**Product**
Air-operated vacuum gate valve, nominal bore 40 mm, for a line between a chamber and a pump or load lock.

**Who needs it, and why**
- Laboratories and builders of small coating systems.
- They vent one side while the other stays under vacuum, and want a straight, open bore for pumping and for passing probes.

**Must fit**
- Both ports: CF40 to ISO 3669, outside 70 mm, six M6 screws on 58.7 mm
- Clear bore: 38 mm or more
- Air: 4 to 5 bar
- Control output: 24 V DC, 0.25 A

**Targets**
- Port face to port face up to 95 mm; length up to 340 mm, width up to 125 mm, loose leads apart
- Mass up to 3.5 kg
- Vacuum down to 1e-9 mbar
- Helium leak below 1e-9 mbar l/s to outside and 1e-7 across the shut gate
- Holds atmosphere from either side
- Works in any mounting position
- Shuts within 3 s, about 20 cycles a day
- Bake at 200 °C when open; electrical items may be taken off first

**When things go wrong**
- Power fails with air on: the valve shuts.
- Air fails with the valve shut: it stays sealed.
- Closing on a rod left in the bore at full air pressure must not break it.

**Service**
- Seals are changed with the body left in the line, and without single-use parts inside the valve.

**Business**
- 400 a year
- Works cost up to €700

**Maker**
- A small vacuum-hardware workshop. It has no budget for press dies or moulds, and its lathes have no tool for grooves in a face.

The designer's answer:

**What the gate has to do**

The gate must leave a 38 mm bore free, then seal it against 1 bar from either side. I choose a 40.87 × 3.53 mm FKM O-ring. Its mean diameter is 44.4 mm, so 1 bar pushes with 0.1 × 1,548 mm² = 155 N. I estimate 510 N to squeeze the ring, still to be measured, and size the gate's support for 700 N.

A gate that slides with its ring on the wall would wear the ring and shed particles. So the gate travels clear of the wall and then lifts squarely. A 52 mm gate has to move 26 + 19 = 45 mm to clear the bore.

**Short stroke, long travel**

A stem fixed straight to the carriage needs about 48 mm of stroke. The bellows grows by about 48 mm and the cylinder by 25 mm, while the case gets only some 50 mm shorter without the links, so more than half of the spare length is gone. The bellows needs about twice the folds, which hurts the cost, and nothing holds the gate when air fails. Putting the cylinder beside the case saves length, but 80 + 58 = 138 mm breaks the width limit.

I keep the cylinder in line and put a folding linkage in the case. The stem moves 22.5 mm and pushes an 18 mm link. This swings a pair of 55 mm upper links through 74 degrees, and a 46 mm lower link moves the carriage 59.4 mm. The links fold sideways, in width that gate and wheels need anyway.

**Lifting and locking**

The carriage has two halves, joined by two 8 mm gate links. After 56.6 mm the front wheels meet the end wall. The rear half goes on 2.8 mm, the gate links rise from 46 to 70 degrees, and the gate lifts 1.75 mm. At 70 degrees, 700 N on the gate needs only 700 / tan 69.6° = 260 N along the case. The rear wheels stand almost on the gate links' line of thrust, so the load goes straight into the track.

The elbow between upper and lower links passes 4 degrees beyond straight and lies 1.7 mm past centre. The ring's push then holds it there without air. A spring in the cylinder could also close the valve on loss of air, but it would have to overcome the full locking force and need a larger cylinder. I leave it out.

A torsion spring on the gate's pin lowers the gate before the carriage rolls back. The ring then clears the wall by 0.8 mm, or 0.5 mm mounted seat down, when the 0.3 mm of wheel play adds up.

**Air force**

Just before centre I estimate 350 N at the stem, and up to 485 N with dry pins; both need testing. At 4 bar a 40 mm piston gives 503 N, too close once seal friction is added. A 50 mm piston gives 785 N.

Cylinder, head and piston are turned in aluminium 6061-T6. In steel they would weigh about 0.4 kg more, most of the mass allowance left.

**A rod in the bore**

At 5 bar the piston pushes 982 N. If the gate stops at the near edge of the bore, the stem link loads the upper links with about 1,140 N. Their section at that hole sees 150 MPa in bending and 39 MPa in tension. The anchor's foot sees 830 N × 10 mm − 670 N × 1.5 mm = 7,300 N·mm, which over 54 mm³ is 135 MPa, plus 19 MPa in tension. Annealed 304 yields at about 205 MPa, so both sections stay below it with little to spare. The foot's two 3 mm fillets and the carriage's impact aren't worked out yet.

**Keeping air out**

A sliding stem seal would carry air in with each stroke. An edge-welded 316L bellows, 26 × 15 mm, closes the stem instead: 42 mm long when shut and 19.5 mm when open. Air is inside it and vacuum outside. The blind screw holes in the carriage and the gate's seal groove are vented.

**A body without dies**

A case milled from solid starts as a 2.8 kg block and ends as a channel of about 0.4 kg. The cost aim rules that out, and a drawn or cast case needs tooling. I laser-cut and fold 2.5 mm stainless 304, with an inside radius of one thickness, and weld in a flat track wall. Ledges milled in the channel set 20 mm between track and seat wall. Atmosphere on the 75 mm span gives at most 0.75 × 0.1 × 75² / 2.5² = 68 MPa.

The port flanges are turned from 304 and tapped, so no nut has to be held in the 17.8 mm behind them. Lacking a face-grooving tool, the shop ball-mills the knife edge, which leaves a 0.5 mm root radius. The seat is lapped after welding.

**Opening it in the line**

The whole mechanism hangs on a bonnet plate with 16 M4 screws and draws out through the body flange. An FKM O-ring, 64 × 2 mm in a groove 1.5 mm deep, seals the bonnet with 25 % squeeze. A copper gasket would be scrapped at each opening.

**Small pieces**

Links are laser-cut in 304, with holes drilled and reamed. Pins are 17-4PH, hardened and ground. The wheels are phosphor bronze, so that they don't gall on the steel track. Carriage halves and bonnet are milled.

**Pilot and bought parts**

On top of the cylinder the pilot valve would reach 54.5 mm above mid-plane, past the port face at 43 mm. It goes beside the stand pipe. With its 24 V coil off, it feeds air behind the piston. Two throttles set the speed. Pilot, elbows, 4 mm PA12 tube, O-rings, E-rings and screws are bought.

**Order of assembly**

1. Weld the ports into case and track wall, lap the seat, close the case, add body flange and end wall, and leak test.
2. Weld bellows, stem and cap; weld tube and anchor to the bonnet, then cap to tube.
3. Pick the shim behind the tail fork to suit the body's measured depth, since welding shortens the case. Pin the carriage and linkage together, and to anchor and stem.
4. Slide the mechanism in.
5. Bolt on the stand pipe with the bonnet; add head, piston, cylinder, pilot and tubes.
6. Cycle and helium test.

**Check against the brief**

- Bore: 38.1 mm in each port, but 0.1 mm of play at each spigot can leave 37.9 in line against 38; a mandrel must align them for welding.
- Ports: drawn to CF40 sizes; to be gauged.
- Size: met, 86 mm face to face of 95, 301 mm long of 340, 110 mm wide of 125.
- Mass: met, 3.0 kg of 3.5.
- Vacuum and both leak rates: to be tested. Soaked in helium, each FKM ring passes about 1e-6 mbar l/s by handbook permeability, over both limits; unless the buyer accepts a short spray test, the seals must change.
- Atmosphere from either side: sized for; to be tested.
- Any position: met for clearance, 0.53 − 0.3 × 19 / 38 = 0.38 mm with the carriage tilted.
- Closing time and daily duty: to be tested. Bellows life is the open question, for its maker to rate.
- Bake: to be tested. The pilot must be unscrewed first. It, the cylinder and the PA12 tubes stay outside the heater; how hot they get is to be worked out.
- Air: 4 bar covers the estimated locking force; to be tested with dry pins.
- Coil: met, 4.5 W / 24 V = 0.19 A of 0.25.
- Power failure: met by the pilot's spring return. Crossed tubes would reverse it, so the last test checks this.
- Air failure when shut: the links lie past centre; to be tested.
- Rod in the bore: worked at 154 to 189 MPa against 205; weld and impact to be worked out before release; to be tested.
- Service: met. Two FKM rings are renewed on the vacuum side.
- Cost: not costed; €700 at 400 a year has still to be shown. The folded case, laser-cut links and short bellows serve it.

Weak spots: if air fails while the valve is open, it doesn't seal and the gate may creep. The buyer must be asked whether the line can bear that. Each valve needs its shims picked by measurement. There is no position signal.

design.py (build123d, millimetres) builds the pieces and their assembly, and ends with product, the parts list, where each made piece names the folder of its shop programs. Its other words: bodies: what moves as one, the first standing still; joins: how the copies of a body hold; joints: a tree, each at 0 in the pose drawn; holds_by: the pair that keeps a setting, or hand, or load; stops: copies that meet at the end of a range; loops: pins that close a linkage; followers: pushed along until they touch; springs: their two ends; order: each copy with the way it comes from, and how far; show: about six seconds of the product at work; stands: false if it is held, hung or bolted down; mounted: what a wall, door or bench holds; in_place: wound, tied or threaded where it sits; yearly: how many are made in a year; spec: the ratings, loads, sizes and flows of such a product; harnesses: wires and cables with their ends, holds and runs, cut to length. Part 1 of 2:

FILE: design.py
"""Pneumatic UHV gate valve, DN40 CF, drawn shut and locked past centre."""
from math import acos, asin, atan2, cos, degrees, hypot, radians, sin, sqrt, tan

from build123d import *

# x runs along the case from the bonnet seam; heights count from the lower port's face.

# Body
CASE_L, CASE_W, CASE_H, WALL = 177, 80, 25, 2.5
BEND_R = WALL  # least radius of the brake
END_T, CASE_SOCKET, SOCKET_RELIEF = 5, 2, 4
LEDGE, BEVEL = 0.5, 2  # the seams that are welded right through from outside
FLANGE_W, FLANGE_H, FLANGE_T, FLANGE_R = 100, 48, 10, 3
BOLTS = [(s * y, t * z) for y, z in ((7.5, 19.5), (29, 19.5), (43, 19.5), (45.5, 9.5)) for s in (-1, 1) for t in (-1, 1)]
BOLT_D, BOLT_HOLE, BOLT_CORE = 4, 4.5, 3.3
SCREW_D, SCREW_HOLE, SCREW_CORE = 3, 3.4, 2.5  # of tail fork and pilot
SEAL_W, SEAL_H, SEAL_R, SEAL_CORD, SEAL_GROOVE, SEAL_DEPTH = 81.4, 28, 7, 2, 2.7, 1.5  # bonnet seal
SNIFF_W, SNIFF_L, SNIFF_DEPTH = 2.5, 10, 0.5  # leak-check slots
INNER_W, INNER_H = CASE_W - 2 * WALL, CASE_H - 2 * WALL
MOUTH_W, MOUTH_H = INNER_W + 2 * LEDGE, INNER_H + 2 * LEDGE
CASE_X = FLANGE_T - CASE_SOCKET
END_X = CASE_X + CASE_L

# Ports: CF40 flanges to ISO 3669, tapped M6
PORT_X, MID_Z, BORE = 140, 43, 38.1
CF_D, CF_T, CF_CIRCLE, CF_HOLES, CF_THREAD = 70, 12.7, 58.7, 6, 6
CF_RECESS, CF_KNIFE, CF_TIP, CF_FLOOR, CF_FLANK = 48.3, 41.9, 0.65, 1.2, 20
SEAT_D, TRENCH, SPIGOT_D, SPIGOT_HOLE, COLLAR_D, NECK_D = 51, 1, 55, 55.2, 59, 44
PORT_L = MID_Z - INNER_H / 2

# Pins with E-rings
HOLE_D, EYE_D, PIN_PLAY, PIN_HEAD_D, PIN_HEAD_T, PIN_TIP = 5, 4, 0.03, 8, 1.5, 1.2
PIN_D, HINGE_PIN_D, SHANK_D = HOLE_D - PIN_PLAY, EYE_D - PIN_PLAY, EYE_D + 0.02
CLIP_D, CLIP_T, CLIP_GROOVE = 3.2, 0.6, 0.65

# Linkage
LINK_W, LINK_T, UPPER_T, PLAY, SHEET_PLAY = 10, 4, 2.5, 0.1, 0.2
UPPER_L, LOWER_L, STEM_LINK_L, KNEE_AT, DOG_AT = 55, 46, 18, 25, 10
OVER_CENTRE, DOG_ANGLE, STROKE, STEM_Y = 4, 7, 22.5, -16
ANCHOR, ANCHOR_W, TENON_W, TENON_L = Vector(10, -31, MID_Z), 9, 6, 2
TENON_Y = ANCHOR.Y - (ANCHOR_W - TENON_W) / 2
TAIL_Y = -6.5  # the locked links aim at the middle of the rear axle, so both gate links bear alike
SLOT = LINK_T + 2 * SHEET_PLAY
FORK = SLOT + 2 * UPPER_T
GRIP = FORK + SHEET_PLAY + PLAY
THROAT = LINK_W / 2 + 1


def heading(angle):
    return Vector(cos(radians(angle)), sin(radians(angle)))


SPAN = heading(0) * UPPER_L + heading(OVER_CENTRE) * LOWER_L
UPPER_A = degrees(asin((TAIL_Y - ANCHOR.Y) / SPAN.length) - atan2(SPAN.Y, SPAN.X))
KNEE, STOP, ELBOW = (ANCHOR + heading(UPPER_A) * r for r in (KNEE_AT, UPPER_L - DOG_AT, UPPER_L))
TAIL = ELBOW + heading(UPPER_A + OVER_CENTRE) * LOWER_L
STEM_LINK_A = degrees(asin((KNEE.Y - STEM_Y) / STEM_LINK_L))
WRIST = KNEE - heading(STEM_LINK_A) * STEM_LINK_L

# Gate and carriage
GATE_D, GATE_T, GATE_GAP = 52, 3.5, 0.05
GATE_SEAL, GATE_CORD = 40.87, 3.53  # AS568-223
DOVE_MOUTH, DOVE_BREAK, DOVE_VENT_DEPTH = 3.25, 0.1, 2
DOVE_FLOOR, DOVE_FLANK = 6, 60  # the smallest dovetail cutter
# Pins are drawn centred. Under the seal's load all pin and side play closes, the gate sinks by SLACK, and SQUEEZE (22%) is left.
SQUEEZE, SLACK = 0.78, 0.14
DOVE_DEPTH = GATE_CORD - SQUEEZE - SLACK - GATE_GAP
WHEEL_D, WHEEL_W, WHEEL_HUB, SIDE_GAP, END_PLAY = 19.7, 8, 6.2, 0.1, 0.1
GATE_LINK_L, EYE_R, EYE_CHAMFER, PIVOT_DROP = 8, 3.5, 2, 5.9
ARM_W, EYE_W, SPRING_GAP = 6, 4, 8
BAR_FROM, BAR_TO, EYE_RELIEF = 12, 24, 0.7
AXLE_LAG, CORNER_R = 0.5, 3.5
TAIL_W, TAIL_T, SHIM_T, TAIL_SCREWS, TAIL_TAP, LOCK_T = 26, 3, 1, [(-8.5, 0), (8.5, 0)], 9, 0.45
ARM_OUT = INNER_W / 2 - SIDE_GAP - WHEEL_W - END_PLAY
ARM_IN = ARM_OUT - ARM_W
EYE_OUT = ARM_IN - SLOT
GATE_LINK_Y = EYE_OUT - EYE_W - SLOT / 2
BOSS_OUT = GATE_LINK_Y - SLOT / 2
AXLE_Z = (WHEEL_D - INNER_H) / 2
BOSS_H = FORK / 2 - AXLE_Z
HINGE = Vector(PORT_X, 0, MID_Z + INNER_H / 2 - GATE_GAP - GATE_T - BOSS_H)
GATE_LINK_A = degrees(asin((HINGE.Z - MID_Z + PIVOT_DROP) / GATE_LINK_L))
PIVOT = Vector(PORT_X - GATE_LINK_L * cos(radians(GATE_LINK_A)), 0, MID_Z - PIVOT_DROP)
REAR_AXLE = Vector(PORT_X - AXLE_LAG, 0, MID_Z + AXLE_Z)
FRONT_AXLE = Vector(END_X - WHEEL_D / 2, 0, MID_Z + AXLE_Z)
FORE_L = (FRONT_AXLE - HINGE).length
FORE_A = degrees(asin((HINGE.Z - FRONT_AXLE.Z) / FORE_L))
UNFOLD = GATE_LINK_A - degrees(asin((AXLE_Z + PIVOT_DROP) / GATE_LINK_L))

# Torsion spring: one leg under the fore carriage's bar, one in front of the gate links' rear pin
WIRE, COIL_R, COILS, COIL_PITCH, FRONT_LEG, REAR_LEG, PRELOAD = 1.2, 3, 4, 1.35, 15, 8, 45
FRONT_LEG_A = FORE_A + degrees(atan2(EYE_R, BAR_FROM) + asin((COIL_R + WIRE / 2) / hypot(EYE_R, BAR_FROM)))
REAR_LEG_A = GATE_LINK_A + degrees(asin((COIL_R + (WIRE + HINGE_PIN_D) / 2) / GATE_LINK_L))
WRAP = 360 * COILS + FRONT_LEG_A + REAR_LEG_A

# Stem seal
ROD_BORE, ROD_D, CLEVIS_D, CLEVIS_NOSE, CLEVIS_CHAMFER = 12, 11.94, 12, 4.5, 2.7
DISC_X, DISC_T, WELD_LIP = -9, 2, 0.4
BELLOWS_D, BELLOWS_ID, BELLOWS_L = 26, 15, 42
TUBE_D, TUBE_ID, TUBE_L, NOSE_D, NOSE_ID, NOSE_L = 29, 27.2, 56, 20, 17.5, 4
CAP_T, CAP_RIM, CAP_STEP, VENT_D, VENT_R = 8, 3, 0.6, 1.5, 10.5
BUSH_D, BUSH_NOSE_D, BUSH_L = 15, 14.2, 27
REGISTER_D, REGISTER_L, REGISTER_PLAY = 17, 6, 0.04  # the bush's collar, which centres pipe flange and cylinder head

# Stand pipe and air cylinder
FOOT_T, PIPE_D, PIPE_WALL, PIPE_L = 3, 33, 1.5, 51
CYL_X, CYL_D, CYL_L, RIM_D, RIM_L, PLATE_T = -63, 58, 48, 64, 9, 3
CYL_CIRCLE, CYL_SCREWS, CYL_SCREW_D, CYL_SCREW_HOLE, CYL_TAP = 59, 6, 2, 2.4, 5.8
CYL_BORE, HEAD_D, HEAD_T, PISTON_T, HUB_L, SOCKET, STEM_SHIM_T = 50, 52, 8, 9, 2, 7, 1
AIR_PORTS, AIR_THREAD, SPOT_D, SPOT_DEPTH = [(5, RIM_D / 2), (42.2, CYL_D / 2)], 5, 9, 0.7
PISTON_X = CYL_X - HEAD_T
ROD_X = PISTON_X - SOCKET + STEM_SHIM_T

# Pilot valve
PILOT_W, PILOT_L, PILOT_H, PILOT_Y, PILOT_GRIP = 24, 22, 25.5, 28, 22.3
PILOT_SCREWS, PILOT_TAP = [(-7, -5), (7, 5)], 6
PILOT_HOLES = [(PILOT_Y + y, -z) for y, z in PILOT_SCREWS]
PILOT_PORTS, PILOT_PORT_DEPTH, SUPPLY_THREAD = (-5.5, 5.5), 4.5, 6
THROTTLES, THROTTLE_D, PLUG_AT = [(-7, -9.5), (7, -9.5)], 2.5, (-6, 23)
COIL_OFFSET, CONDUIT_AT, CONDUIT_H = 17, 24, 17
CONDUIT_D, CONDUIT_DEPTH = 12, 6  # M12 x 1.5 to EN 60423, for the installer's conduit or gland
SUPPLY_AF, SUPPLY_L, CHECK_L = 10, 15, 10  # the loose supply fitting
FOOT_X = -FLANGE_T - FOOT_T

# Air tubes and their banjo elbows
ELBOW_H, ELBOW_L, ELBOW_STUD, WASHER_T = 6, 12, 4, 1
HOSE_D, HOSE_ID, HOSE_DEPTH, COLLET_AT = 4, 2.5, 9, 8
CYL_SWIVELS, PILOT_SWIVELS = (180, 60), (0, 25)
OPEN_HOSE_L, SHUT_HOSE_L = 125, 85
OPEN_HOSE_BOW = [(-75, 50, MID_Z - 24), (-98, 37, MID_Z - 13)]

# Coil leads, wound for delivery into a loop that stands on the flanges
LEAD_L, LEAD_D = 230, 1.55  # AWG22
LEAD_RISE = [(1, -1, 5), (4, -3, 9), (9, -7, 13), (15, -11, 16), (22, -16, 17), (28, -21, 18), (32, -26, 18)]
LOOP_R, LOOP_PITCH, LOOP_ANGLES = 11.5, 3.2, range(30, 600, 15)
LOOP_AT = Pos(8.5, 26, MID_Z + 40) * Rot(0, 14, -14)
TAG_AT, TAG_L, TAG_GRIP, TAPE_T, TIP_L = Pos(16, 43, MID_Z + 41) * Rot(5, -10, 0), 20, 1, 0.15, 6

UP = (Align.CENTER, Align.CENTER, Align.MIN)
DOWN = (Align.CENTER, Align.CENTER, Align.MAX)


def half_section(points):
    """The sketch of a turned piece, from (radius, z) corners."""
    with BuildSketch(Plane.XZ) as section:
        Polygon(*points, align=None)
    return section.sketch


def groove(r, root, z, width):
    return [(r, z), (root, z), (root, z + width), (r, z + width)]


def washer(bore, outside, thickness):
    with BuildPart() as ring:
        Cylinder(outside / 2, thickness, align=UP)
        Hole(bore / 2)
    return ring.part


def make_case():
    with BuildPart() as case:
        with BuildSketch(Plane.YZ) as channel:
            Rectangle(CASE_W, CASE_H)
            fillet(channel.vertices().group_by(Axis.Y)[-1], BEND_R + WALL)
            with Locations((0, -WALL)):
                Rectangle(INNER_W, CASE_H, mode=Mode.SUBTRACT)
            fillet(channel.vertices().group_by(Axis.Y)[-2], BEND_R)
            with Locations((0, -(INNER_H + WALL) / 2)):  # ledges, which set the track's height under the seat
                Rectangle(MOUTH_W + PLAY, WALL, mode=Mode.SUBTRACT)
        extrude(amount=CASE_L)
        with Locations((PORT_X - CASE_X, 0)):
            Hole(SPIGOT_HOLE / 2)
    return case.part


def make_track_wall():
    with BuildPart() as wall:
        with BuildSketch():
            Rectangle(CASE_L, MOUTH_W, align=(Align.MIN, Align.CENTER))
            with Locations((PORT_X - CASE_X, 0)):
                Circle(SPIGOT_HOLE / 2, mode=Mode.SUBTRACT)
        extrude(amount=WALL)
        chamfer(wall.edges().filter_by(Axis.X).group_by(Axis.Z)[0], BEVEL)
    return wall.part


def make_end_wall():
    with BuildPart() as wall:
        extrude(case_outline(0), END_T)
        chamfer(wall.edges().group_by(Axis.Z)[0], BEVEL)
    return wall.part


SOCKET_CORNERS = [(s * (CASE_W / 2 - 1), 1 - CASE_H / 2) for s in (-1, 1)]


def case_outline(play):
    with BuildSketch() as outline:
        Rectangle(CASE_W + 2 * play, CASE_H + 2 * play)
        fillet(outline.vertices().group_by(Axis.Y)[-1], BEND_R + WALL + play)
    return outline.sketch


def make_body_flange():
    """The case stands in its socket and is welded from inside; the bead in the wider mouth leads the wheels in."""
    with BuildPart() as flange:
        with BuildSketch():
            RectangleRounded(FLANGE_W, FLANGE_H, FLANGE_R)
            RectangleRounded(MOUTH_W, MOUTH_H, BEND_R, mode=Mode.SUBTRACT)
        extrude(amount=FLANGE_T)
        with BuildSketch(Plane.XY.offset(CASE_X)):
            add(case_outline(SHEET_PLAY))
            with Locations(SOCKET_CORNERS):
                Circle(SOCKET_RELIEF / 2)
        extrude(amount=CASE_SOCKET, mode=Mode.SUBTRACT)
        with BuildSketch():
            RectangleRounded(SEAL_W + SEAL_GROOVE, SEAL_H + SEAL_GROOVE, SEAL_R + SEAL_GROOVE / 2)
            RectangleRounded(SEAL_W - SEAL_GROOVE, SEAL_H - SEAL_GROOVE, SEAL_R - SEAL_GROOVE / 2, mode=Mode.SUBTRACT)
        extrude(amount=SEAL_DEPTH, mode=Mode.SUBTRACT)
        with GridLocations((FLANGE_W + SEAL_W) / 2, 0, 2, 1):
            Box((FLANGE_W - SEAL_W) / 2, SNIFF_W, SNIFF_DEPTH, align=UP, mode=Mode.SUBTRACT)
        with Locations(BOLTS):
            Hole(BOLT_D / 2)
    return flange.part


PORT_OUTSIDE = [(SEAT_D / 2, 0), (SEAT_D / 2 + 0.5, TRENCH), (SPIGOT_D / 2, TRENCH), (SPIGOT_D / 2, WALL), (COLLAR_D / 2, WALL),
                (COLLAR_D / 2, 2 * WALL), (NECK_D / 2, 2 * WALL), (NECK_D / 2, PORT_L - CF_T),
                (CF_D / 2, PORT_L - CF_T), (CF_D / 2, PORT_L - 0.5), (CF_D / 2 - 0.5, PORT_L)]
SEAT_EDGE = [(BORE / 2, 0.5), (BORE / 2 + 0.5, 0)]
KNIFE_EDGE = [(CF_RECESS / 2, PORT_L),
              (CF_RECESS / 2, PORT_L - CF_TIP - (CF_RECESS - CF_KNIFE) / 2 * tan(radians(CF_FLANK))),
              (CF_KNIFE / 2, PORT_L - CF_TIP), (CF_KNIFE / 2 - 0.2, PORT_L - CF_FLOOR), (BORE / 2, PORT_L - CF_FLOOR)]
CF_BOLTS = PolarLocations(CF_CIRCLE / 2, CF_HOLES, 30).locations


def make_port_flange():
    """Its inner end lies flush with the case wall, its weld sunk in a trench outside the gate; the upper one is the seat."""
    with BuildPart() as port:
        revolve(half_section([*SEAT_EDGE, *PORT_OUTSIDE, *KNIFE_EDGE]))
        root = KNIFE_EDGE[1][1]
        fillet(port.edges().filter_by_position(Axis.Z, root - 0.01, root + 0.01), 0.5)
        with Locations((0, 0, PORT_L)):
            Box(CF_D, SNIFF_W, SNIFF_DEPTH, align=DOWN, mode=Mode.SUBTRACT)
            with Locations(CF_BOLTS):
                Hole(CF_THREAD / 2, CF_T)
    return port.part


def make_bonnet_plate():
    with BuildPart() as plate:
        with BuildSketch():
            RectangleRounded(FLANGE_W, FLANGE_H, FLANGE_R)
        extrude(amount=-FLANGE_T)
        with Locations(Location((STEM_Y, 0, -FLANGE_T), (180, 0, 0))):
            CounterBoreHole((NOSE_D + PLAY) / 2, (TUBE_D + PLAY) / 2, FLANGE_T - NOSE_L)
        with BuildSketch():
            with GridLocations(FLANGE_W, 0, 2, 1):
                SlotOverall(SNIFF_L, SNIFF_W)
        extrude(amount=-SNIFF_DEPTH, mode=Mode.SUBTRACT)
        with BuildSketch(), Locations((TENON_Y, 0)):  # the anchor's mortise; its round ends stay open and vent it
            SlotCenterToCenter(TENON_W, LINK_T + PLAY)
        extrude(amount=-TENON_L, mode=Mode.SUBTRACT)
        with Locations(BOLTS):
            Hole(BOLT_HOLE / 2)
        with Locations([(x, y, -FLANGE_T) for x, y in PILOT_HOLES]):  # blind, from the air side
            Hole(SCREW_D / 2, PILOT_TAP)
            Hole(SCREW_CORE / 2, PILOT_TAP + 1)
    return plate.part


def make_anchor_boss():
    """It stands on its shoulders and is welded over its full width, to bear the piston's push when the gate is blocked."""
    with BuildPart() as boss:
        with BuildSketch():
            r, foot = ANCHOR_W / 2, Vector(-ANCHOR.X, TENON_Y - ANCHOR.Y)
            Polygon((0, -r), (0, r), (-r, r), (foot.X, foot.Y + r), (foot.X, foot.Y - r), align=None)
            Circle(r)
            with Locations(foot):
                Rectangle(TENON_L - SHEET_PLAY, TENON_W, align=(Align.MAX, Align.CENTER))
        extrude(amount=LINK_T / 2, both=True)
        Hole(HOLE_D / 2)
    return boss.part


TUBE_OUTSIDE = [(TUBE_D / 2, -TUBE_L), (TUBE_D / 2, -NOSE_L), (NOSE_D / 2, -NOSE_L), (NOSE_D / 2, 0)]
TUBE_INSIDE = [(TUBE_ID / 2, -TUBE_L), (TUBE_ID / 2, -NOSE_L - 2), (NOSE_ID / 2, -NOSE_L - 2), (NOSE_ID / 2, -1),
               (NOSE_ID / 2 + 0.5, 0)]


def make_bonnet_tube():
    with BuildPart() as tube:
        revolve(half_section(TUBE_OUTSIDE + TUBE_INSIDE[::-1]))
    return tube.part


CAP_OUTSIDE = [(TUBE_D / 2, 0), (TUBE_D / 2, CAP_RIM), (TUBE_ID / 2 - 0.03, CAP_RIM), (TUBE_ID / 2 - 0.03, CAP_RIM + CAP_STEP),
               (BELLOWS_D / 2, CAP_RIM + CAP_STEP), (BELLOWS_D / 2, CAP_T)]
CAP_INSIDE = [(BUSH_D / 2, 0), (BUSH_D / 2, CAP_T - 1), (BELLOWS_D / 2 - WELD_LIP, CAP_T - 1), (BELLOWS_D / 2 - WELD_LIP, CAP_T)]


def make_tube_cap():
    """The bellows is welded to its lip and breathes through the vent; the weld to the tube melts the step that centres it."""
    with BuildPart() as cap:
        revolve(half_section(CAP_OUTSIDE + CAP_INSIDE[::-1]))
        with Locations((VENT_R, 0)):
            Hole(VENT_D / 2)
    return cap.part


COLLAR_R = (REGISTER_D - REGISTER_PLAY) / 2
BUSH_OUTSIDE = [(COLLAR_R, -REGISTER_L), (COLLAR_R, 0), (BUSH_D / 2 + 0.02, 0), (BUSH_D / 2 + 0.02, CAP_T - 1),
                (BUSH_NOSE_D / 2, CAP_T), (BUSH_NOSE_D / 2, BUSH_L - 1), (BUSH_NOSE_D / 2 - 0.3, BUSH_L)]


def make_guide_bush():
    with BuildPart() as bush:
        revolve(half_section([(0, -REGISTER_L), *BUSH_OUTSIDE, (0, BUSH_L)]))
        Hole(ROD_BORE / 2)
    return bush.part


def make_bellows():
    with BuildPart() as bellows:
        Cylinder(BELLOWS_D / 2, BELLOWS_L, align=UP)
        Hole(BELLOWS_ID / 2)
    return bellows.part


ROD_END, DISC_Z, ROD_THREAD, ROD_TAP = ROD_X - WRIST.X, DISC_X - WRIST.X, 4, 10
STEM_OUTSIDE = [(ROD_D / 2 - 0.4, ROD_END), (ROD_D / 2, ROD_END + 1.2), (ROD_D / 2, DISC_Z), (BELLOWS_D / 2, DISC_Z),
                (BELLOWS_D / 2, DISC_Z + WELD_LIP), (BELLOWS_D / 2 - 1, DISC_Z + WELD_LIP), (BELLOWS_D / 2 - 1, DISC_Z + DISC_T),
                (CLEVIS_D / 2, DISC_Z + DISC_T), (CLEVIS_D / 2, CLEVIS_NOSE - CLEVIS_CHAMFER),
                (CLEVIS_D / 2 - CLEVIS_CHAMFER, CLEVIS_NOSE)]


def make_stem():
    # Piston rod, bellows disc and clevis in one
    with BuildPart() as stem:
        revolve(half_section([(0, ROD_END), *STEM_OUTSIDE, (0, CLEVIS_NOSE)]))
        with BuildSketch(Plane.XY.offset(-THROAT)):
            with GridLocations(0, (FORK + SLOT) / 2, 1, 3):
                Rectangle(2 * CLEVIS_D, SLOT)
        extrude(amount=THROAT + CLEVIS_NOSE, mode=Mode.SUBTRACT)
        with Locations(Plane.XZ):
            Hole(HOLE_D / 2)
        with Locations((0, 0, ROD_END)):
            Hole(ROD_THREAD / 2, ROD_TAP)
            Hole(3.3 / 2, ROD_TAP + 2)
    return stem.part


def link(holes, width, thickness, bore=HOLE_D):
    with BuildPart() as bar:
        with BuildSketch():
            SlotCenterPoint((holes[-1] / 2, 0), (holes[-1], 0), width)
        extrude(amount=thickness / 2, both=True)
        with Locations([(x, 0) for x in holes]):
            Hole(bore / 2)
    return bar.part


UPPER_HOLES = (0, KNEE_AT, UPPER_L - DOG_AT, UPPER_L)


def make_upper_link():
    return link(UPPER_HOLES, LINK_W, UPPER_T)


def make_stem_link():
    return link((0, STEM_LINK_L), LINK_W, LINK_T)


def make_gate_link():
    """It stands steep when shut, so that play, wear and growth along the case take little from the seal."""
    return link((0, GATE_LINK_L), 2 * EYE_R, LINK_T, EYE_D)


def make_lower_link():
    """Its dog stays clear of the stop pin in use, and keeps the links locked while the piston is off."""
    with BuildPart() as lower:
        add(link((0, LOWER_L), LINK_W, LINK_T))
        with BuildSketch():
            face, back, tip = PIN_D / 2 + DOG_AT * sin(radians(DOG_ANGLE)), LINK_W / 2 + 3, -DOG_AT - 1.5
            Polygon((tip, face), (0, face), (DOG_AT, LINK_W / 2), (0, back), (-DOG_AT / 2, back), (tip, back - 1.5), align=None)
        extrude(amount=LINK_T / 2, both=True)
    return lower.part


GATE_SEAL_R, GATE_FACE = (GATE_SEAL + GATE_CORD) / 2, BOSS_H + GATE_T
DOVE_Z = GATE_FACE - DOVE_DEPTH
FLANK = [(DOVE_MOUTH / 2 + DOVE_BREAK, GATE_FACE), (DOVE_MOUTH / 2, GATE_FACE - DOVE_BREAK),
         (DOVE_MOUTH / 2, DOVE_Z + (DOVE_FLOOR - DOVE_MOUTH) / 2 * tan(radians(DOVE_FLANK))), (DOVE_FLOOR / 2, DOVE_Z)]
DOVETAIL = FLANK + [(-u, z) for u, z in FLANK[::-1]]
DOVE_VENTS = PolarLocations(GATE_SEAL_R - DOVE_FLOOR / 2, 2, 90).locations


def make_gate():
    """The cutter's way in vents the dovetail's outer corner, and two holes in the face vent the inner one."""
    with BuildPart() as gate:
        with Locations((0, 0, BOSS_H)):
            Cylinder(GATE_D / 2, GATE_T, align=UP)
        revolve(half_section([(GATE_SEAL_R + u, z) for u, z in DOVETAIL]), mode=Mode.SUBTRACT)
        with BuildSketch(Plane.YZ.offset(-GATE_SEAL_R)):
            Polygon(*DOVETAIL, align=None)
        extrude(amount=DOVE_FLOOR, dir=(-1, 0, 0), mode=Mode.SUBTRACT)
        with Locations((0, 0, GATE_FACE)), Locations(DOVE_VENTS):
            Hole(VENT_D / 2, DOVE_VENT_DEPTH)
        with BuildSketch(Plane.XY.offset(BOSS_H)):
            Rectangle(2 * EYE_R, 2 * BOSS_OUT)
            Rectangle(2 * EYE_R, SPRING_GAP, mode=Mode.SUBTRACT)
        extrude(amount=-BOSS_H - EYE_R)
        chamfer(gate.edges().filter_by(Axis.Y).group_by(Axis.Z)[0], EYE_CHAMFER)
        with Locations(Plane.XZ):
            Hole(EYE_D / 2)
    return gate.part


def make_fore_carriage():
    """A strut from the front wheels to the gate's hinge; the lowered gate rests on its bar."""
    with BuildPart() as fore:
        with BuildSketch(Plane.XY.offset(-EYE_R)) as plan:
            nose, eye_in = FORE_L + LINK_W / 2, EYE_OUT - EYE_W
            Polygon((BAR_TO, 0), (BAR_TO, ARM_IN), (nose, ARM_IN), (nose, ARM_OUT), (BAR_FROM, ARM_OUT),
                    (BAR_FROM, EYE_OUT), (-EYE_R, EYE_OUT), (-EYE_R, eye_in), (BAR_FROM, eye_in), (BAR_FROM, 0), align=None)
            fillet([v for v in plan.vertices() if 0 < v.X < FORE_L and 0 < v.Y < ARM_OUT], CORNER_R)
            mirror(about=Plane.XZ)
        extrude(amount=EYE_R + BOSS_H)
        chamfer(fore.edges().group_by(Axis.X)[0].group_by(Axis.Z)[0], EYE_CHAMFER)
        with Locations((0, 0, BOSS_H)):
            Box(4 * EYE_R, 2 * ARM_OUT, EYE_RELIEF, align=DOWN, mode=Mode.SUBTRACT)
        with Locations(Plane.XZ), Locations((0, 0), (FORE_L, 0)):
            Hole(EYE_D / 2)
    return fore.part


AFT_PIVOT, AFT_AXLE, AFT_BELLY = PIVOT - TAIL, REAR_AXLE - TAIL, -PIVOT_DROP - EYE_R
AFT_HOLES = [(TAIL_Y + y, z) for y, z in TAIL_SCREWS]
AFT_BACK, LUG_TIP, LUG_L = THROAT + TAIL_T + SHIM_T, AFT_PIVOT.X + EYE_R, 7.5
STEP_X, STEP_Z = HINGE.X - TAIL.X - EYE_R - 1, EYE_R - PIVOT_DROP
AFT_VENTS = [(AFT_BACK + TAIL_TAP + 1, y) for y, _ in AFT_HOLES]


def aft_outline():
    with BuildSketch() as plan:
        nose = AFT_AXLE.X + LINK_W / 2
        Polygon((LUG_TIP, 0), (LUG_TIP, ARM_IN), (nose, ARM_IN), (nose, ARM_OUT), (AFT_BACK, ARM_OUT), (AFT_BACK, 0), align=None)
        mirror(about=Plane.XZ)
    return plan.sketch


def make_aft_block():
    """Its wheels stand on the gate links' line of thrust, so the seal load goes straight into the track."""
    with BuildPart() as aft:
        with BuildSketch(Plane.XY.offset(AFT_BELLY)):
            add(aft_outline())
            with Locations([(LUG_TIP, s * y) for y in (GATE_LINK_Y, ARM_IN - SLOT / 2) for s in (-1, 1)]):
                SlotCenterToCenter(2 * LUG_L, SLOT, mode=Mode.SUBTRACT)
            with Locations((LUG_TIP, 0)):
                SlotCenterToCenter(2 * EYE_R, SPRING_GAP, mode=Mode.SUBTRACT)
        extrude(amount=FORK / 2 - AFT_BELLY)
        with BuildSketch(Plane.XZ):  # the lugs pass under the gate's bosses
            Polygon((STEP_X, FORK / 2), (STEP_X, STEP_Z), (LUG_TIP - EYE_CHAMFER, STEP_Z), (LUG_TIP, STEP_Z - EYE_CHAMFER),
                    (LUG_TIP, FORK / 2), align=None)
        extrude(amount=ARM_IN, both=True, mode=Mode.SUBTRACT)
        with Locations(Plane.YZ.offset(AFT_BACK)), Locations(AFT_HOLES):
            Hole(SCREW_D / 2, TAIL_TAP)
            Hole(SCREW_CORE / 2, TAIL_TAP + 1.5)
        with Locations((0, 0, FORK / 2)), Locations(AFT_VENTS):
            Hole(VENT_D / 2, FORK / 2)
        with Locations(Plane.XZ), Locations((AFT_AXLE.X, AFT_AXLE.Z)):
            Hole(EYE_D / 2)
        with Locations(Plane.XZ.offset(-ARM_OUT)), Locations((AFT_PIVOT.X, AFT_PIVOT.Z)):  # in through one arm
            Hole(EYE_D / 2, ARM_OUT + EYE_OUT + 1)
    return aft.part


def make_tail_fork():
    with BuildPart() as fork:
        with BuildSketch(Plane.XY.offset(THROAT)):
            Rectangle(TAIL_W, FORK)
        extrude(amount=TAIL_T)
        with BuildSketch(Plane.XY.offset(THROAT)), GridLocations(0, SLOT + UPPER_T, 1, 2):
            Rectangle(LINK_W, UPPER_T)
        extrude(amount=-THROAT - LINK_W / 2)
        with Locations(TAIL_SCREWS):
            Hole(SCREW_HOLE / 2)
        with Locations(Plane.XZ):
            Hole(HOLE_D / 2)
    return fork.part


def make_shim():
    """This gauge suits nominal parts. One from 0.5 to 1.5 is picked by the body's measured depth; 0.1 more adds 0.04 of squeeze."""
    with BuildPart() as shim:
        Box(TAIL_W, FORK, SHIM_T, align=UP)
        with Locations(TAIL_SCREWS):
            Hole(SCREW_HOLE / 2)
    return shim.part


WHEEL_OUTSIDE = [(WHEEL_D / 2, 0), (WHEEL_D / 2, WHEEL_W - 2), (WHEEL_D / 2 - 2, WHEEL_W)]
WHEEL_RECESS = 9


def make_wheel():
    """Its tread rolls on the track, and its outer face is the carriage's side guide."""
    with BuildPart() as wheel:
        revolve(half_section([(0, 0), *WHEEL_OUTSIDE, (0, WHEEL_W)]))
        with Locations((0, 0, WHEEL_W)):
            CounterBoreHole(HOLE_D / 2, WHEEL_RECESS / 2, WHEEL_W - WHEEL_HUB)
    return wheel.part


def pin_end(d, z):
    """An E-ring's groove from z on, and the chamfered tip."""
    tip = z + CLIP_GROOVE + PIN_TIP
    return [*groove(d / 2, CLIP_D / 2, z, CLIP_GROOVE), (d / 2, tip - 0.3), (d / 2 - 0.3, tip), (0, tip)]


def make_link_pin():
    with BuildPart() as pin:
        revolve(half_section([(0, 0), (PIN_D / 2, 0), *pin_end(PIN_D, GRIP)]))
        Cylinder(PIN_HEAD_D / 2, PIN_HEAD_T, align=DOWN)
    return pin.part


HINGE_GRIP = EYE_OUT + PLAY / 2


def make_hinge_pin():
    with BuildPart() as pin:
        revolve(half_section([(0, 0), (HINGE_PIN_D / 2, 0), *pin_end(HINGE_PIN_D, HINGE_GRIP)]))
        mirror(about=Plane.XY)
    return pin.part


JOURNAL_L = WHEEL_HUB + 2 * END_PLAY
AXLE_L = JOURNAL_L + ARM_W
AXLE_OUTSIDE = [(PIN_D / 2, 0), (PIN_D / 2, JOURNAL_L), (SHANK_D / 2, JOURNAL_L), (SHANK_D / 2, AXLE_L - 0.5),
                (SHANK_D / 2 - 0.2, AXLE_L)]


def make_axle_pin():
    """Pressed into the carriage's arm up to its shoulder."""
    with BuildPart() as pin:
        revolve(half_section([(0, 0), *AXLE_OUTSIDE, (0, AXLE_L)]))
        Cylinder(PIN_HEAD_D / 2, PIN_HEAD_T, align=DOWN)
    return pin.part


def make_return_spring():
    with BuildPart() as spring:
        with BuildLine():
            coil = Helix(COIL_PITCH, COIL_PITCH * WRAP / 360, COIL_R)
            leg = Line(coil @ 0 - heading(90) * FRONT_LEG, coil @ 0)
            Line(coil @ 1, coil @ 1 + heading(90 + WRAP) * REAR_LEG)
        with BuildSketch(Plane(leg @ 0, z_dir=leg % 0)):
            Circle(WIRE / 2)
        sweep()
    return spring.part


def make_foot_plate():
    with BuildPart() as foot:
        with BuildSketch():
            RectangleRounded(FLANGE_W, FLANGE_H, FLANGE_R)
        extrude(amount=FOOT_T)
        with Locations((STEM_Y, 0)):
            Hole(PIPE_D / 2 + PLAY)
        with Locations(BOLTS):
            Hole(BOLT_HOLE / 2)
        with Locations(PILOT_HOLES):
            Hole(SCREW_HOLE / 2)
    return foot.part


BREATHER_D = 3  # on the underside


def make_stand_pipe():
    with BuildPart() as pipe:
        Cylinder(PIPE_D / 2, PIPE_L, align=UP)
        Hole(PIPE_D / 2 - PIPE_WALL)
        with Locations(Plane.XZ.offset(PIPE_D / 2)), Locations((0, PIPE_L / 2)):
            Hole(BREATHER_D / 2, 2 * PIPE_WALL)
    return pipe.part


PIPE_SEAT, PIPE_HUB = 2, PLATE_T + 2
PLATE_OUTSIDE = [(RIM_D / 2, 0), (RIM_D / 2, PLATE_T - 0.4), (RIM_D / 2 - 0.4, PLATE_T), (PIPE_D / 2 + 1.5, PLATE_T),
                 (PIPE_D / 2 + 1.5, PIPE_HUB - 0.5), (PIPE_D / 2 + 1, PIPE_HUB)]
PLATE_INSIDE = [((REGISTER_D + PLAY) / 2, 0), ((REGISTER_D + PLAY) / 2, PIPE_SEAT - 0.5), ((REGISTER_D + PLAY) / 2 + 0.5, PIPE_SEAT),
                ((PIPE_D + PLAY) / 2, PIPE_SEAT), ((PIPE_D + PLAY) / 2, PIPE_HUB)]
CYL_BOLTS = PolarLocations(CYL_CIRCLE / 2, CYL_SCREWS, 30).locations


def make_pipe_flange():
    with BuildPart() as flange:
        revolve(half_section(PLATE_OUTSIDE + PLATE_INSIDE[::-1]))
        with Locations(CYL_BOLTS):
            Hole(CYL_SCREW_HOLE / 2)
    return flange.part


PISTON_L = HUB_L + PISTON_T
OPEN_STOP, BAND_L = -HEAD_T - PISTON_L - STROKE, RIM_L + 6
CYL_OUTSIDE = [(CYL_D / 2 - 1, -CYL_L), (CYL_D / 2, 1 - CYL_L), (CYL_D / 2, -BAND_L), (CYL_D / 2 + 0.2, 0.2 - BAND_L),
               (CYL_D / 2 + 0.2, -RIM_L), (RIM_D / 2 - 0.5, -RIM_L), (RIM_D / 2, 0.5 - RIM_L), (RIM_D / 2, 0)]
GLAND_R, GLAND_L = HEAD_D / 2 + 1.15, 2.1  # for the head's seal, closed by the pipe flange
CYL_INSIDE = [(GLAND_R + 0.3, 0), (GLAND_R, -0.5), (GLAND_R, -GLAND_L), (HEAD_D / 2, -GLAND_L), (HEAD_D / 2, -HEAD_T),
              (CYL_BORE / 2 + 0.6, -HEAD_T), (CYL_BORE / 2, -HEAD_T - 2), (CYL_BORE / 2, OPEN_STOP),
              (CYL_BORE / 2 - 3, OPEN_STOP), (CYL_BORE / 2 - 3, 3 - CYL_L)]


def make_cylinder():
    """The front port opens into the head's register, which the piston's seal passes without touching."""
    with BuildPart() as cylinder:
        revolve(half_section([(0, -CYL_L), *CYL_OUTSIDE, *CYL_INSIDE, (0, CYL_INSIDE[-1][1])]))
        with Locations(CYL_BOLTS):
            Hole(CYL_SCREW_D / 2, CYL_TAP)
            Hole(1.6 / 2, CYL_TAP + 1.2)
        for depth, r in AIR_PORTS:
            with Locations(Plane.YZ.offset(r - SPOT_DEPTH)), Locations((0, -depth)):
                Cylinder(SPOT_D / 2, 5, align=UP, mode=Mode.SUBTRACT)
                Hole(AIR_THREAD / 2, 8)
    return cylinder.part


AIR_GROOVE = ((HEAD_D - REGISTER_PLAY) / 2, HEAD_D / 2 - 3.5, -6.5, 3)
ROD_GROOVE = (ROD_BORE / 2 + 0.15, ROD_BORE / 2 + 1.55, -6.7, 2.7)
FEED_D, FEED_HOLES = 2, PolarLocations(HEAD_D / 2 - 2.4, 2).locations
HEAD_INSIDE = [(REGISTER_D / 2 + 0.3, 0), (REGISTER_D / 2, -0.3), (REGISTER_D / 2, -2.5), (ROD_GROOVE[0], -2.5),
               (ROD_GROOVE[0], -HEAD_T)]


def make_cylinder_head():
    """It sits on the bush's collar and centres the cylinder. Air comes round its groove and through the feed holes."""
    with BuildPart() as head:
        revolve(half_section([*HEAD_INSIDE, (AIR_GROOVE[0], -HEAD_T), (AIR_GROOVE[0], 0)]))
        for seat in (AIR_GROOVE, ROD_GROOVE):
            revolve(half_section(groove(*seat)), mode=Mode.SUBTRACT)
        with Locations((0, 0, -HEAD_T)), Locations(FEED_HOLES):
            Hole(FEED_D / 2, AIR_GROOVE[3])
    return head.part


PISTON_GROOVE = (CYL_BORE / 2 - 0.2, CYL_BORE / 2 - 2.2, -8.3, 3.5)
PISTON_OUTSIDE = [(PISTON_GROOVE[0], -PISTON_L), (PISTON_GROOVE[0], -HUB_L), (11, -HUB_L), (11, 0)]
PISTON_HOLE, PISTON_RECESS, PISTON_SEAT, PISTON_LOCK_T = 4.5, 8, 9.5, 0.5
SOCKET_GROOVE = (ROD_BORE / 2, ROD_GROOVE[1], -4.2, ROD_GROOVE[3])
SPANNER_D, SPANNER_DEPTH, SPANNER_HOLES = 4, 4, PolarLocations(15, 2).locations  # to hold it while its screw is turned


def make_piston():
    """Its hub meets the head when shut, its crown the cylinder's ledge when open."""
    with BuildPart() as piston:
        revolve(half_section([(0, -PISTON_L), *PISTON_OUTSIDE, (0, 0)]))
        CounterBoreHole(PISTON_HOLE / 2, ROD_BORE / 2, SOCKET)
        for seat in (PISTON_GROOVE, SOCKET_GROOVE):
            revolve(half_section(groove(*seat)), mode=Mode.SUBTRACT)
        with Locations((0, 0, -PISTON_L)):
            Hole(PISTON_RECESS / 2, PISTON_L - PISTON_SEAT)
            with Locations(SPANNER_HOLES):
                Hole(SPANNER_D / 2, SPANNER_DEPTH)
    return piston.part


def make_stem_shim():
    """Picked by the stem's stand-out, measured with the dog landed, so that the piston meets the head 0.5 sooner."""
    return washer(PISTON_HOLE, ROD_BORE - 0.8, STEM_SHIM_T)


# Bought parts
def make_screw(d, length, head, key):
    with BuildPart() as screw:
        Cylinder(head / 2, d, align=UP)
        chamfer(screw.edges().sort_by(Axis.Z)[-1], d / 10)
        Cylinder(d / 2, length, align=DOWN)
        with BuildSketch(Plane.XY.offset(d)):
            RegularPolygon(key / 2, 6, major_radius=False)
        extrude(amount=-0.55 * d, mode=Mode.SUBTRACT)
    return screw.part


def make_o_ring(bore, cord):
    # All seals are drawn round, as sold, and not squeezed
    with BuildPart() as ring:
        Torus((bore + cord) / 2, cord / 2)
    return ring.part


def make_bonnet_seal():
    with BuildPart() as seal:
        with BuildSketch(mode=Mode.PRIVATE) as track:
            RectangleRounded(SEAL_W, SEAL_H, SEAL_R)
        path = track.sketch.wire()
        with BuildSketch(Plane(path @ 0, z_dir=path % 0)):
            Circle(SEAL_CORD / 2)
        sweep(path=path)
    return seal.part


def make_e_ring():
    with BuildPart() as ring:
        with BuildSketch():
            Circle(3.5)
            Circle(CLIP_D / 2, mode=Mode.SUBTRACT)
            Rectangle(4, 2.7, align=(Align.MIN, Align.CENTER), mode=Mode.SUBTRACT)
        extrude(amount=CLIP_T)
    return ring.part


COIL_AXIS = Plane((PILOT_L / 2, 0, COIL_OFFSET), z_dir=(1, 0, 0))


def make_pilot_valve():
    """Supply and exhaust on top, the two cylinder ports below, the manual button in its end."""
    with BuildPart() as valve:
        Box(PILOT_L, PILOT_W, PILOT_H, align=UP)
        fillet(valve.edges(), 0.8)
        with Locations([(y, z, PILOT_H) for y, z in PILOT_SCREWS]):
            CounterBoreHole(SCREW_HOLE / 2, 3, PILOT_H - PILOT_GRIP)
        with Locations([Pos(y, z, PILOT_H) for y, z in THROTTLES], Plane.XZ.offset(PILOT_W / 2).location * Pos(*PLUG_AT)):
            Cylinder(THROTTLE_D / 2, 0.8, align=UP)
            Box(THROTTLE_D + 1, 0.5, 1, align=UP, mode=Mode.SUBTRACT)
        for side, thread in ((-1, AIR_THREAD), (1, SUPPLY_THREAD)):
            with Locations(Plane.XZ.offset(side * PILOT_W / 2)), Locations([(y, PILOT_W / 2) for y in PILOT_PORTS]):
                Hole(thread / 2, PILOT_PORT_DEPTH)
        with Locations(Plane.YZ.offset(-PILOT_L / 2)), Locations((0, PILOT_W / 2)):
            Hole(4, 1.5)
        with Locations(COIL_AXIS):
            Cylinder(4, 18, align=UP)
    return valve.part


def make_pilot_coil():
    """Its two leads are moulded into the floor of the conduit hub, which takes their pull."""
    with BuildPart() as coil:
        with Locations(COIL_AXIS):
            Cylinder(9, 21, align=UP)
        with BuildSketch(Plane.XZ), Locations((CONDUIT_AT, COIL_OFFSET)):
            RectangleRounded(15, 17, 1)
        extrude(amount=CONDUIT_H)
        with Locations(Plane.XZ.offset(CONDUIT_H)), Locations((CONDUIT_AT, COIL_OFFSET)):
            Hole(CONDUIT_D / 2, CONDUIT_DEPTH)
        with Locations(COIL_AXIS):
            Hole(4, 18)
    return coil.part


def make_air_elbow():
    """A banjo that swivels: its hexagon stands on top and takes a socket, and the tube is pushed in to a stop."""
    with BuildPart() as elbow:
        Cylinder(AIR_THREAD / 2, ELBOW_STUD, align=DOWN)
        Cylinder(4.4, ELBOW_H + 4.5, align=UP)
        with BuildSketch(Plane.XY.offset(ELBOW_H + 4.5)):
            RegularPolygon(3.5, 6, major_radius=False)
        extrude(amount=2.5)
        with Locations(Plane((ELBOW_L, 0, ELBOW_H), z_dir=(1, 0, 0))):
            Cylinder(4, ELBOW_L, align=DOWN)
            CounterBoreHole(HOSE_ID / 2, HOSE_D / 2, HOSE_DEPTH, ELBOW_L + 1)
        Hole(1, ELBOW_H)
    return elbow.part


def make_supply_elbow():
    with BuildPart() as elbow:
        Box(9, SUPPLY_AF, SUPPLY_AF)
        fillet(elbow.edges(), 2.5)
        with Locations(Plane.YZ):
            Cylinder(SUPPLY_THREAD / 2, SUPPLY_L + 5, align=UP)
        with BuildSketch(Plane.YZ.offset(SUPPLY_L)):
            RegularPolygon(SUPPLY_AF / 2, 6, major_radius=False)
        extrude(amount=-8)
        with Locations(Plane.XZ):
            Cylinder(3.5, 15, align=UP)
            Cylinder(2.6, 15, align=UP, mode=Mode.SUBTRACT)
        with Locations(Plane.YZ):
            Cylinder(1.5, SUPPLY_L + 5, align=UP, mode=Mode.SUBTRACT)
    return elbow.part


def make_check_valve():
    with BuildPart() as valve:
        with BuildSketch(Plane.YZ.offset(1)):
            RegularPolygon(SUPPLY_AF / 2, 6, major_radius=False)
        extrude(amount=CHECK_L - 1)
        with Locations(Plane.YZ):
            Cylinder(4, 1, align=UP)
            Hole(SUPPLY_THREAD / 2)
    return valve.part


def make_nipple():
    # A taped taper thread, which seals on its flanks with the hexagon clear of the pilot; drawn parallel
    with BuildPart() as nipple:
        with BuildSketch(Plane.YZ):
            RegularPolygon(4, 6, major_radius=False)
        extrude(amount=5)
        with Locations(Plane.YZ):
            Cylinder(SUPPLY_THREAD / 2, 4, align=DOWN)
            Cylinder(SUPPLY_THREAD / 2, 11, align=UP)
            Hole(1.5)
    return nipple.part


def make_lead_tag():
    """Tape folded round both leads behind their tips; it hangs on them and keeps them together."""
    with BuildPart() as tag:
        with BuildSketch(Plane.XZ):
            Polygon((0, 0), (0, -TAG_L), (3, -TAG_L - 4), (6, -12), (2, 0), align=None)
        extrude(amount=TAPE_T, both=True)
        Cylinder(LEAD_D + TAPE_T, TAG_L, align=DOWN)
        Hole(LEAD_D)
    return tag.part


def along(x, y=0, z=0):
    """Lays a piece's z along the stem."""
    return Pos(x, y, MID_Z + z) * Plane.YZ.location


def inward(point, side, y):
    """Lays a piece's z across the case, pointing in from one side."""
    return Pos(point) * Pos(0, side * y) * Rot(side * 90, 0, 0)


def seal_at(x, seat):
    return along(x + seat[2] + seat[3] / 2, STEM_Y)

FLIP = Rot(180, 0, 0)
WHEELS = [(axle, side) for axle in (REAR_AXLE, FRONT_AXLE) for side in (-1, 1)]
LINK_PINS = [Pos(p) * Pos(0, 0, GRIP / 2) * Rot(180, 0, 90) for p in (STOP, ELBOW, KNEE, TAIL, ANCHOR, WRIST)]
E_RINGS = [pin * Pos(0, 0, GRIP) for pin in LINK_PINS]
E_RINGS += [inward(p, side, HINGE_GRIP + CLIP_T) * Rot(0, 0, side * 90) for p in (HINGE, PIVOT) for side in (-1, 1)]
SPRING_AT = inward(HINGE, 1, COIL_PITCH * WRAP / 720) * Rot(0, 0, 90 - FRONT_LEG_A)
PILOT_AT = along(FOOT_X, PILOT_Y) * FLIP
AIR_SEATS = [Pos(CYL_X - z, STEM_Y + r - SPOT_DEPTH, MID_Z) * Rot(-90, 0, a) for (z, r), a in zip(AIR_PORTS, CYL_SWIVELS)]
AIR_SEATS += [Pos(FOOT_X - PILOT_W / 2, PILOT_Y + y, MID_Z - PILOT_W / 2) * Rot(0, 180, a)
              for y, a in zip(PILOT_PORTS, PILOT_SWIVELS)]
AIR_ELBOWS = [seat * Pos(0, 0, WASHER_T) for seat in AIR_SEATS]
SUPPLY_AT = Pos(28, 0, MID_Z + (CASE_H + SUPPLY_AF) / 2) * Rot(0, 0, 5)

if __name__ == "__main__":
    port, upper_link, gate_link, wheel = make_port_flange(), make_upper_link(), make_gate_link(), make_wheel()
    link_pin, hinge_pin, axle_pin = make_link_pin(), make_hinge_pin(), make_axle_pin()
    e_ring, air_elbow = make_e_ring(), make_air_elbow()
    fork_screw, pilot_screw = (make_screw(SCREW_D, length, 5.5, 2.5) for length in (10, 30))
    bonnet_screw, cylinder_screw = make_screw(BOLT_D, 20, 7, 3), make_screw(CYL_SCREW_D, 8, 3.8, 1.5)
    rod_seal, sealing_washer, lock_washer = make_o_ring(11.5, 2), washer(5.2, 7.5, WASHER_T), washer(3.2, 5.5, LOCK_T)
    assembly = Compound(children=[
        Pos(CASE_X, 0, MID_Z) * make_case(),  # Case-1
        Pos(CASE_X, 0, MID_Z - CASE_H / 2) * make_track_wall(),  # Track wall-1
        along(END_X) * make_end_wall(),  # End wall-1
        along(0) * make_body_flange(),  # Body flange-1
        *[Pos(PORT_X, 0, MID_Z) * Rot(a, 0, 0) * Pos(0, 0, INNER_H / 2) * port for a in (0, 180)],  # Port flange
        along(SEAL_DEPTH / 2) * make_bonnet_seal(),  # Bonnet seal-1
        along(0) * make_bonnet_plate(),  # Bonnet plate-1
        Pos(ANCHOR) * make_anchor_boss(),  # Anchor boss-1
        along(0, STEM_Y) * make_bonnet_tube(),  # Bonnet tube-1
        along(-TUBE_L - CAP_RIM, STEM_Y) * make_tube_cap(),  # Tube cap-1
        along(-TUBE_L - CAP_RIM, STEM_Y) * make_guide_bush(),  # Guide bush-1
        along(DISC_X - BELLOWS_L, STEM_Y) * make_bellows(),  # Bellows-1
        along(WRIST.X, STEM_Y) * make_stem(),  # Stem-1
        Pos(WRIST) * Rot(0, 0, STEM_LINK_A) * make_stem_link(),  # Stem link-1
        *[Pos(ANCHOR) * Pos(0, 0, s * (SLOT + UPPER_T) / 2) * Rot(0, 0, UPPER_A) * upper_link for s in (-1, 1)],  # Upper link
        Pos(ELBOW) * Rot(0, 0, UPPER_A + OVER_CENTRE) * make_lower_link(),  # Lower link-1
        Pos(TAIL.X, 0, MID_Z) * make_aft_block(),  # Aft block-1
        along(TAIL.X, TAIL_Y) * make_tail_fork(),  # Tail fork-1
        along(TAIL.X + THROAT + TAIL_T, TAIL_Y) * make_shim(),  # Shim-1
        *[along(TAIL.X + THROAT - LOCK_T, y, z) * lock_washer for y, z in AFT_HOLES],  # Lock washer
        *[along(TAIL.X + THROAT - LOCK_T, y, z) * FLIP * fork_screw for y, z in AFT_HOLES],  # Fork screw
        *[inward(PIVOT, 1, s * GATE_LINK_Y) * Rot(0, 0, GATE_LINK_A) * gate_link for s in (-1, 1)],  # Gate link
        Pos(HINGE) * Rot(0, FORE_A, 0) * make_fore_carriage(),  # Fore carriage-1
        Pos(HINGE) * make_gate(),  # Gate-1
        Pos(HINGE) * Pos(0, 0, GATE_FACE - (DOVE_DEPTH - GATE_GAP) / 2) * make_o_ring(GATE_SEAL, GATE_CORD),  # Gate seal-1
        SPRING_AT * make_return_spring(),  # Return spring-1
        *[inward(p, 1, 0) * hinge_pin for p in (HINGE, PIVOT)],  # Hinge pin
        *[inward(axle, -side, -ARM_OUT - END_PLAY) * wheel for axle, side in WHEELS],  # Wheel
        *[inward(axle, side, ARM_OUT + JOURNAL_L) * axle_pin for axle, side in WHEELS],  # Axle pin
        *[place * link_pin for place in LINK_PINS],  # Link pin
        *[place * e_ring for place in E_RINGS],  # E-ring
        along(FOOT_X) * make_foot_plate(),  # Foot plate-1
        along(CYL_X + PIPE_SEAT, STEM_Y) * make_stand_pipe(),  # Stand pipe-1
        along(CYL_X, STEM_Y) * make_pipe_flange(),  # Pipe flange-1
        *[along(FOOT_X, y, z) * FLIP * bonnet_screw for y, z in BOLTS],  # Bonnet screw
        along(CYL_X, STEM_Y) * make_cylinder_head(),  # Cylinder head-1
        along(CYL_X - GLAND_L / 2, STEM_Y) * make_o_ring(52, 1.5),  # Head seal-1
        *[seal_at(x, seat) * rod_seal for x, seat in ((CYL_X, ROD_GROOVE), (PISTON_X, SOCKET_GROOVE))],  # Rod seal
        along(PISTON_X, STEM_Y) * make_piston(),  # Piston-1
        seal_at(PISTON_X, PISTON_GROOVE) * make_o_ring(44.12, 2.62),  # Piston seal-1
        along(PISTON_X - SOCKET, STEM_Y) * make_stem_shim(),  # Stem shim-1
        along(PISTON_X - PISTON_SEAT, STEM_Y) * FLIP * washer(4.3, 7, PISTON_LOCK_T),  # Piston washer-1
        along(PISTON_X - PISTON_SEAT - PISTON_LOCK_T, STEM_Y) * FLIP * make_screw(ROD_THREAD, 12, 7, 3),  # Piston screw-1
        along(CYL_X, STEM_Y) * make_cylinder(),  # Cylinder-1
        *[along(CYL_X + PLATE_T, STEM_Y) * place * cylinder_screw for place in CYL_BOLTS],  # Cylinder screw
        PILOT_AT * make_pilot_valve(),  # Pilot valve-1
        PILOT_AT * make_pilot_coil(),  # Pilot coil-1
        *[along(FOOT_X - PILOT_GRIP, y, z) * FLIP * pilot_screw for y, z in PILOT_HOLES],  # Pilot screw
        *[place * sealing_washer for place in AIR_SEATS],  # Sealing washer
        *[place * air_elbow for place in AIR_ELBOWS],  # Air elbow
        SUPPLY_AT * make_supply_elbow(),  # Supply elbow-1
        SUPPLY_AT * Pos(SUPPLY_L, 0) * make_check_valve(),  # Check valve-1
        SUPPLY_AT * Pos(SUPPLY_L + CHECK_L, 0) * make_nipple(),  # Nipple-1
        TAG_AT * make_lead_tag(),  # Lead tag-1
    ])


def made(material, finish, *names):
    return {name: {"folder": name.lower().replace(" ", "_"), "material": material, "finish": finish} for name in names}


def o_ring(size):
    return {"bought": f"ORING {size}", "material": "rubber FKM", "finish": "black rubber"}


def stainless(standard, **more):
    return {"bought": standard, "material": "stainless steel 304", "finish": "stainless steel", **more}


def copies(name, *numbers):
    return [f"{name}-{n}" for n in numbers]


def hinge(name, on, moves, at, axis, **more):
    return {"name": name, "type": "hinge", "on": on, "moves": moves, "at": at, "axis": axis, **more}


def put(names, way=None, travel=30):
    step = {"put": [names] if isinstance(names, str) else names}
    return {**step, "from": way, "travel": travel} if way else step


def pinned(*numbers):
    """Link pins go in, then their E-rings from the side."""
    return [put(copies("Link pin", *numbers), Z, 15), put(copies("E-ring", *numbers), Y, 8)]


def air_tube(name, pilot_elbow, cylinder_elbow, length, *way):
    """Each end lies against the stop in its elbow, and the collet in the elbow's mouth grips it."""
    ends, holds = {}, {}
    for end, n in (("pilot", pilot_elbow), ("cylinder", cylinder_elbow)):
        elbow, mouth = f"Air elbow-{n}", Plane(AIR_ELBOWS[n - 1] * Pos(ELBOW_L, 0, ELBOW_H))
        stop = mouth.origin - mouth.x_dir * HOSE_DEPTH
        ends[end] = {"on": elbow, "by": "fitting", "at": stop, "out": mouth.x_dir}
        holds[f"{end} collet"] = {"by": elbow, "at": stop + mouth.x_dir * COLLET_AT, "along": mouth.x_dir}
    return {"name": name, "after": f"Air elbow-{pilot_elbow}", "ends": ends, "holds": holds,
            "runs": [["pilot", COLLET_AT, "pilot collet", length - 2 * COLLET_AT, *way, "cylinder collet", COLLET_AT, "cylinder"]],
            "cables": [{"kind": f"black PA12 hose {HOSE_D}x{HOSE_ID}", "d": HOSE_D, "from": "pilot", "to": "cylinder"}]}


def coil_leads():
    """From the hub, clear over the foot plate's edge, round the loop and out through the tape flag to the user's switched supply."""
    hub, tag = Vector(FOOT_X - COIL_OFFSET, PILOT_Y + CONDUIT_AT, MID_Z + CONDUIT_H - CONDUIT_DEPTH), Plane(TAG_AT)
    way = [hub + step for step in LEAD_RISE]
    way += [(LOOP_AT * Rot(-a, 0, 0) * Pos(0, 0, -LOOP_R - LOOP_PITCH * a / 360)).position for a in LOOP_ANGLES]
    tail = TAG_L - TAG_GRIP + TIP_L
    return {"name": "Coil leads", "after": "Pilot coil-1",
            "ends": {"coil": {"on": "Pilot coil-1", "by": "lead", "at": hub, "out": Z, "row": Y, "pitch": LEAD_D},
                     "supply": {"by": "open", "at": tag.origin - tag.z_dir * (TAG_L + TIP_L), "out": tag.z_dir,
                                "row": -tag.y_dir, "pitch": LEAD_D}},
            "holds": {"flag": {"by": "Lead tag-1", "at": tag.origin - tag.z_dir * TAG_GRIP, "along": -tag.z_dir, "after": "Lead tag-1"}},
            "runs": [{"via": ["coil", LEAD_L - tail, *way, "flag", tail, "supply"], "dressed": True}],
            "wires": [[net, f"coil.{pin}", f"supply.{pin}", "AWG22 black", round(COIL_WATTS / COIL_VOLTS, 2)]
                      for pin, net in enumerate(("+24V", "0V"), 1)]}


X, Y, Z = Vector(1, 0, 0), Vector(0, 1, 0), Vector(0, 0, 1)
STEEL = ("Case", "Track wall", "End wall", "Body flange", "Port flange", "Bonnet plate", "Anchor boss", "Bonnet tube",
         "Tube cap", "Stem", "Stem link", "Upper link", "Lower link", "Aft block", "Gate link", "Fore carriage", "Gate",
         "Foot plate", "Stand pipe", "Pipe flange", "Tail fork", "Shim", "Stem shim")
COIL_VOLTS, COIL_WATTS = 24, 4.5
PILOT = ("4/2 solenoid pilot valve, M5 outlets, M6 supply, spring return, two exhaust throttles, "
         f"{COIL_VOLTS} V DC {COIL_WATTS} W, moulded-in leads")
SUPPLY = "air supply elbow with check valve and nipple"  # three fittings screwed together, listed as one unit

# The linkage when open
OPEN_REACH = WRIST - X * STROKE - ANCHOR
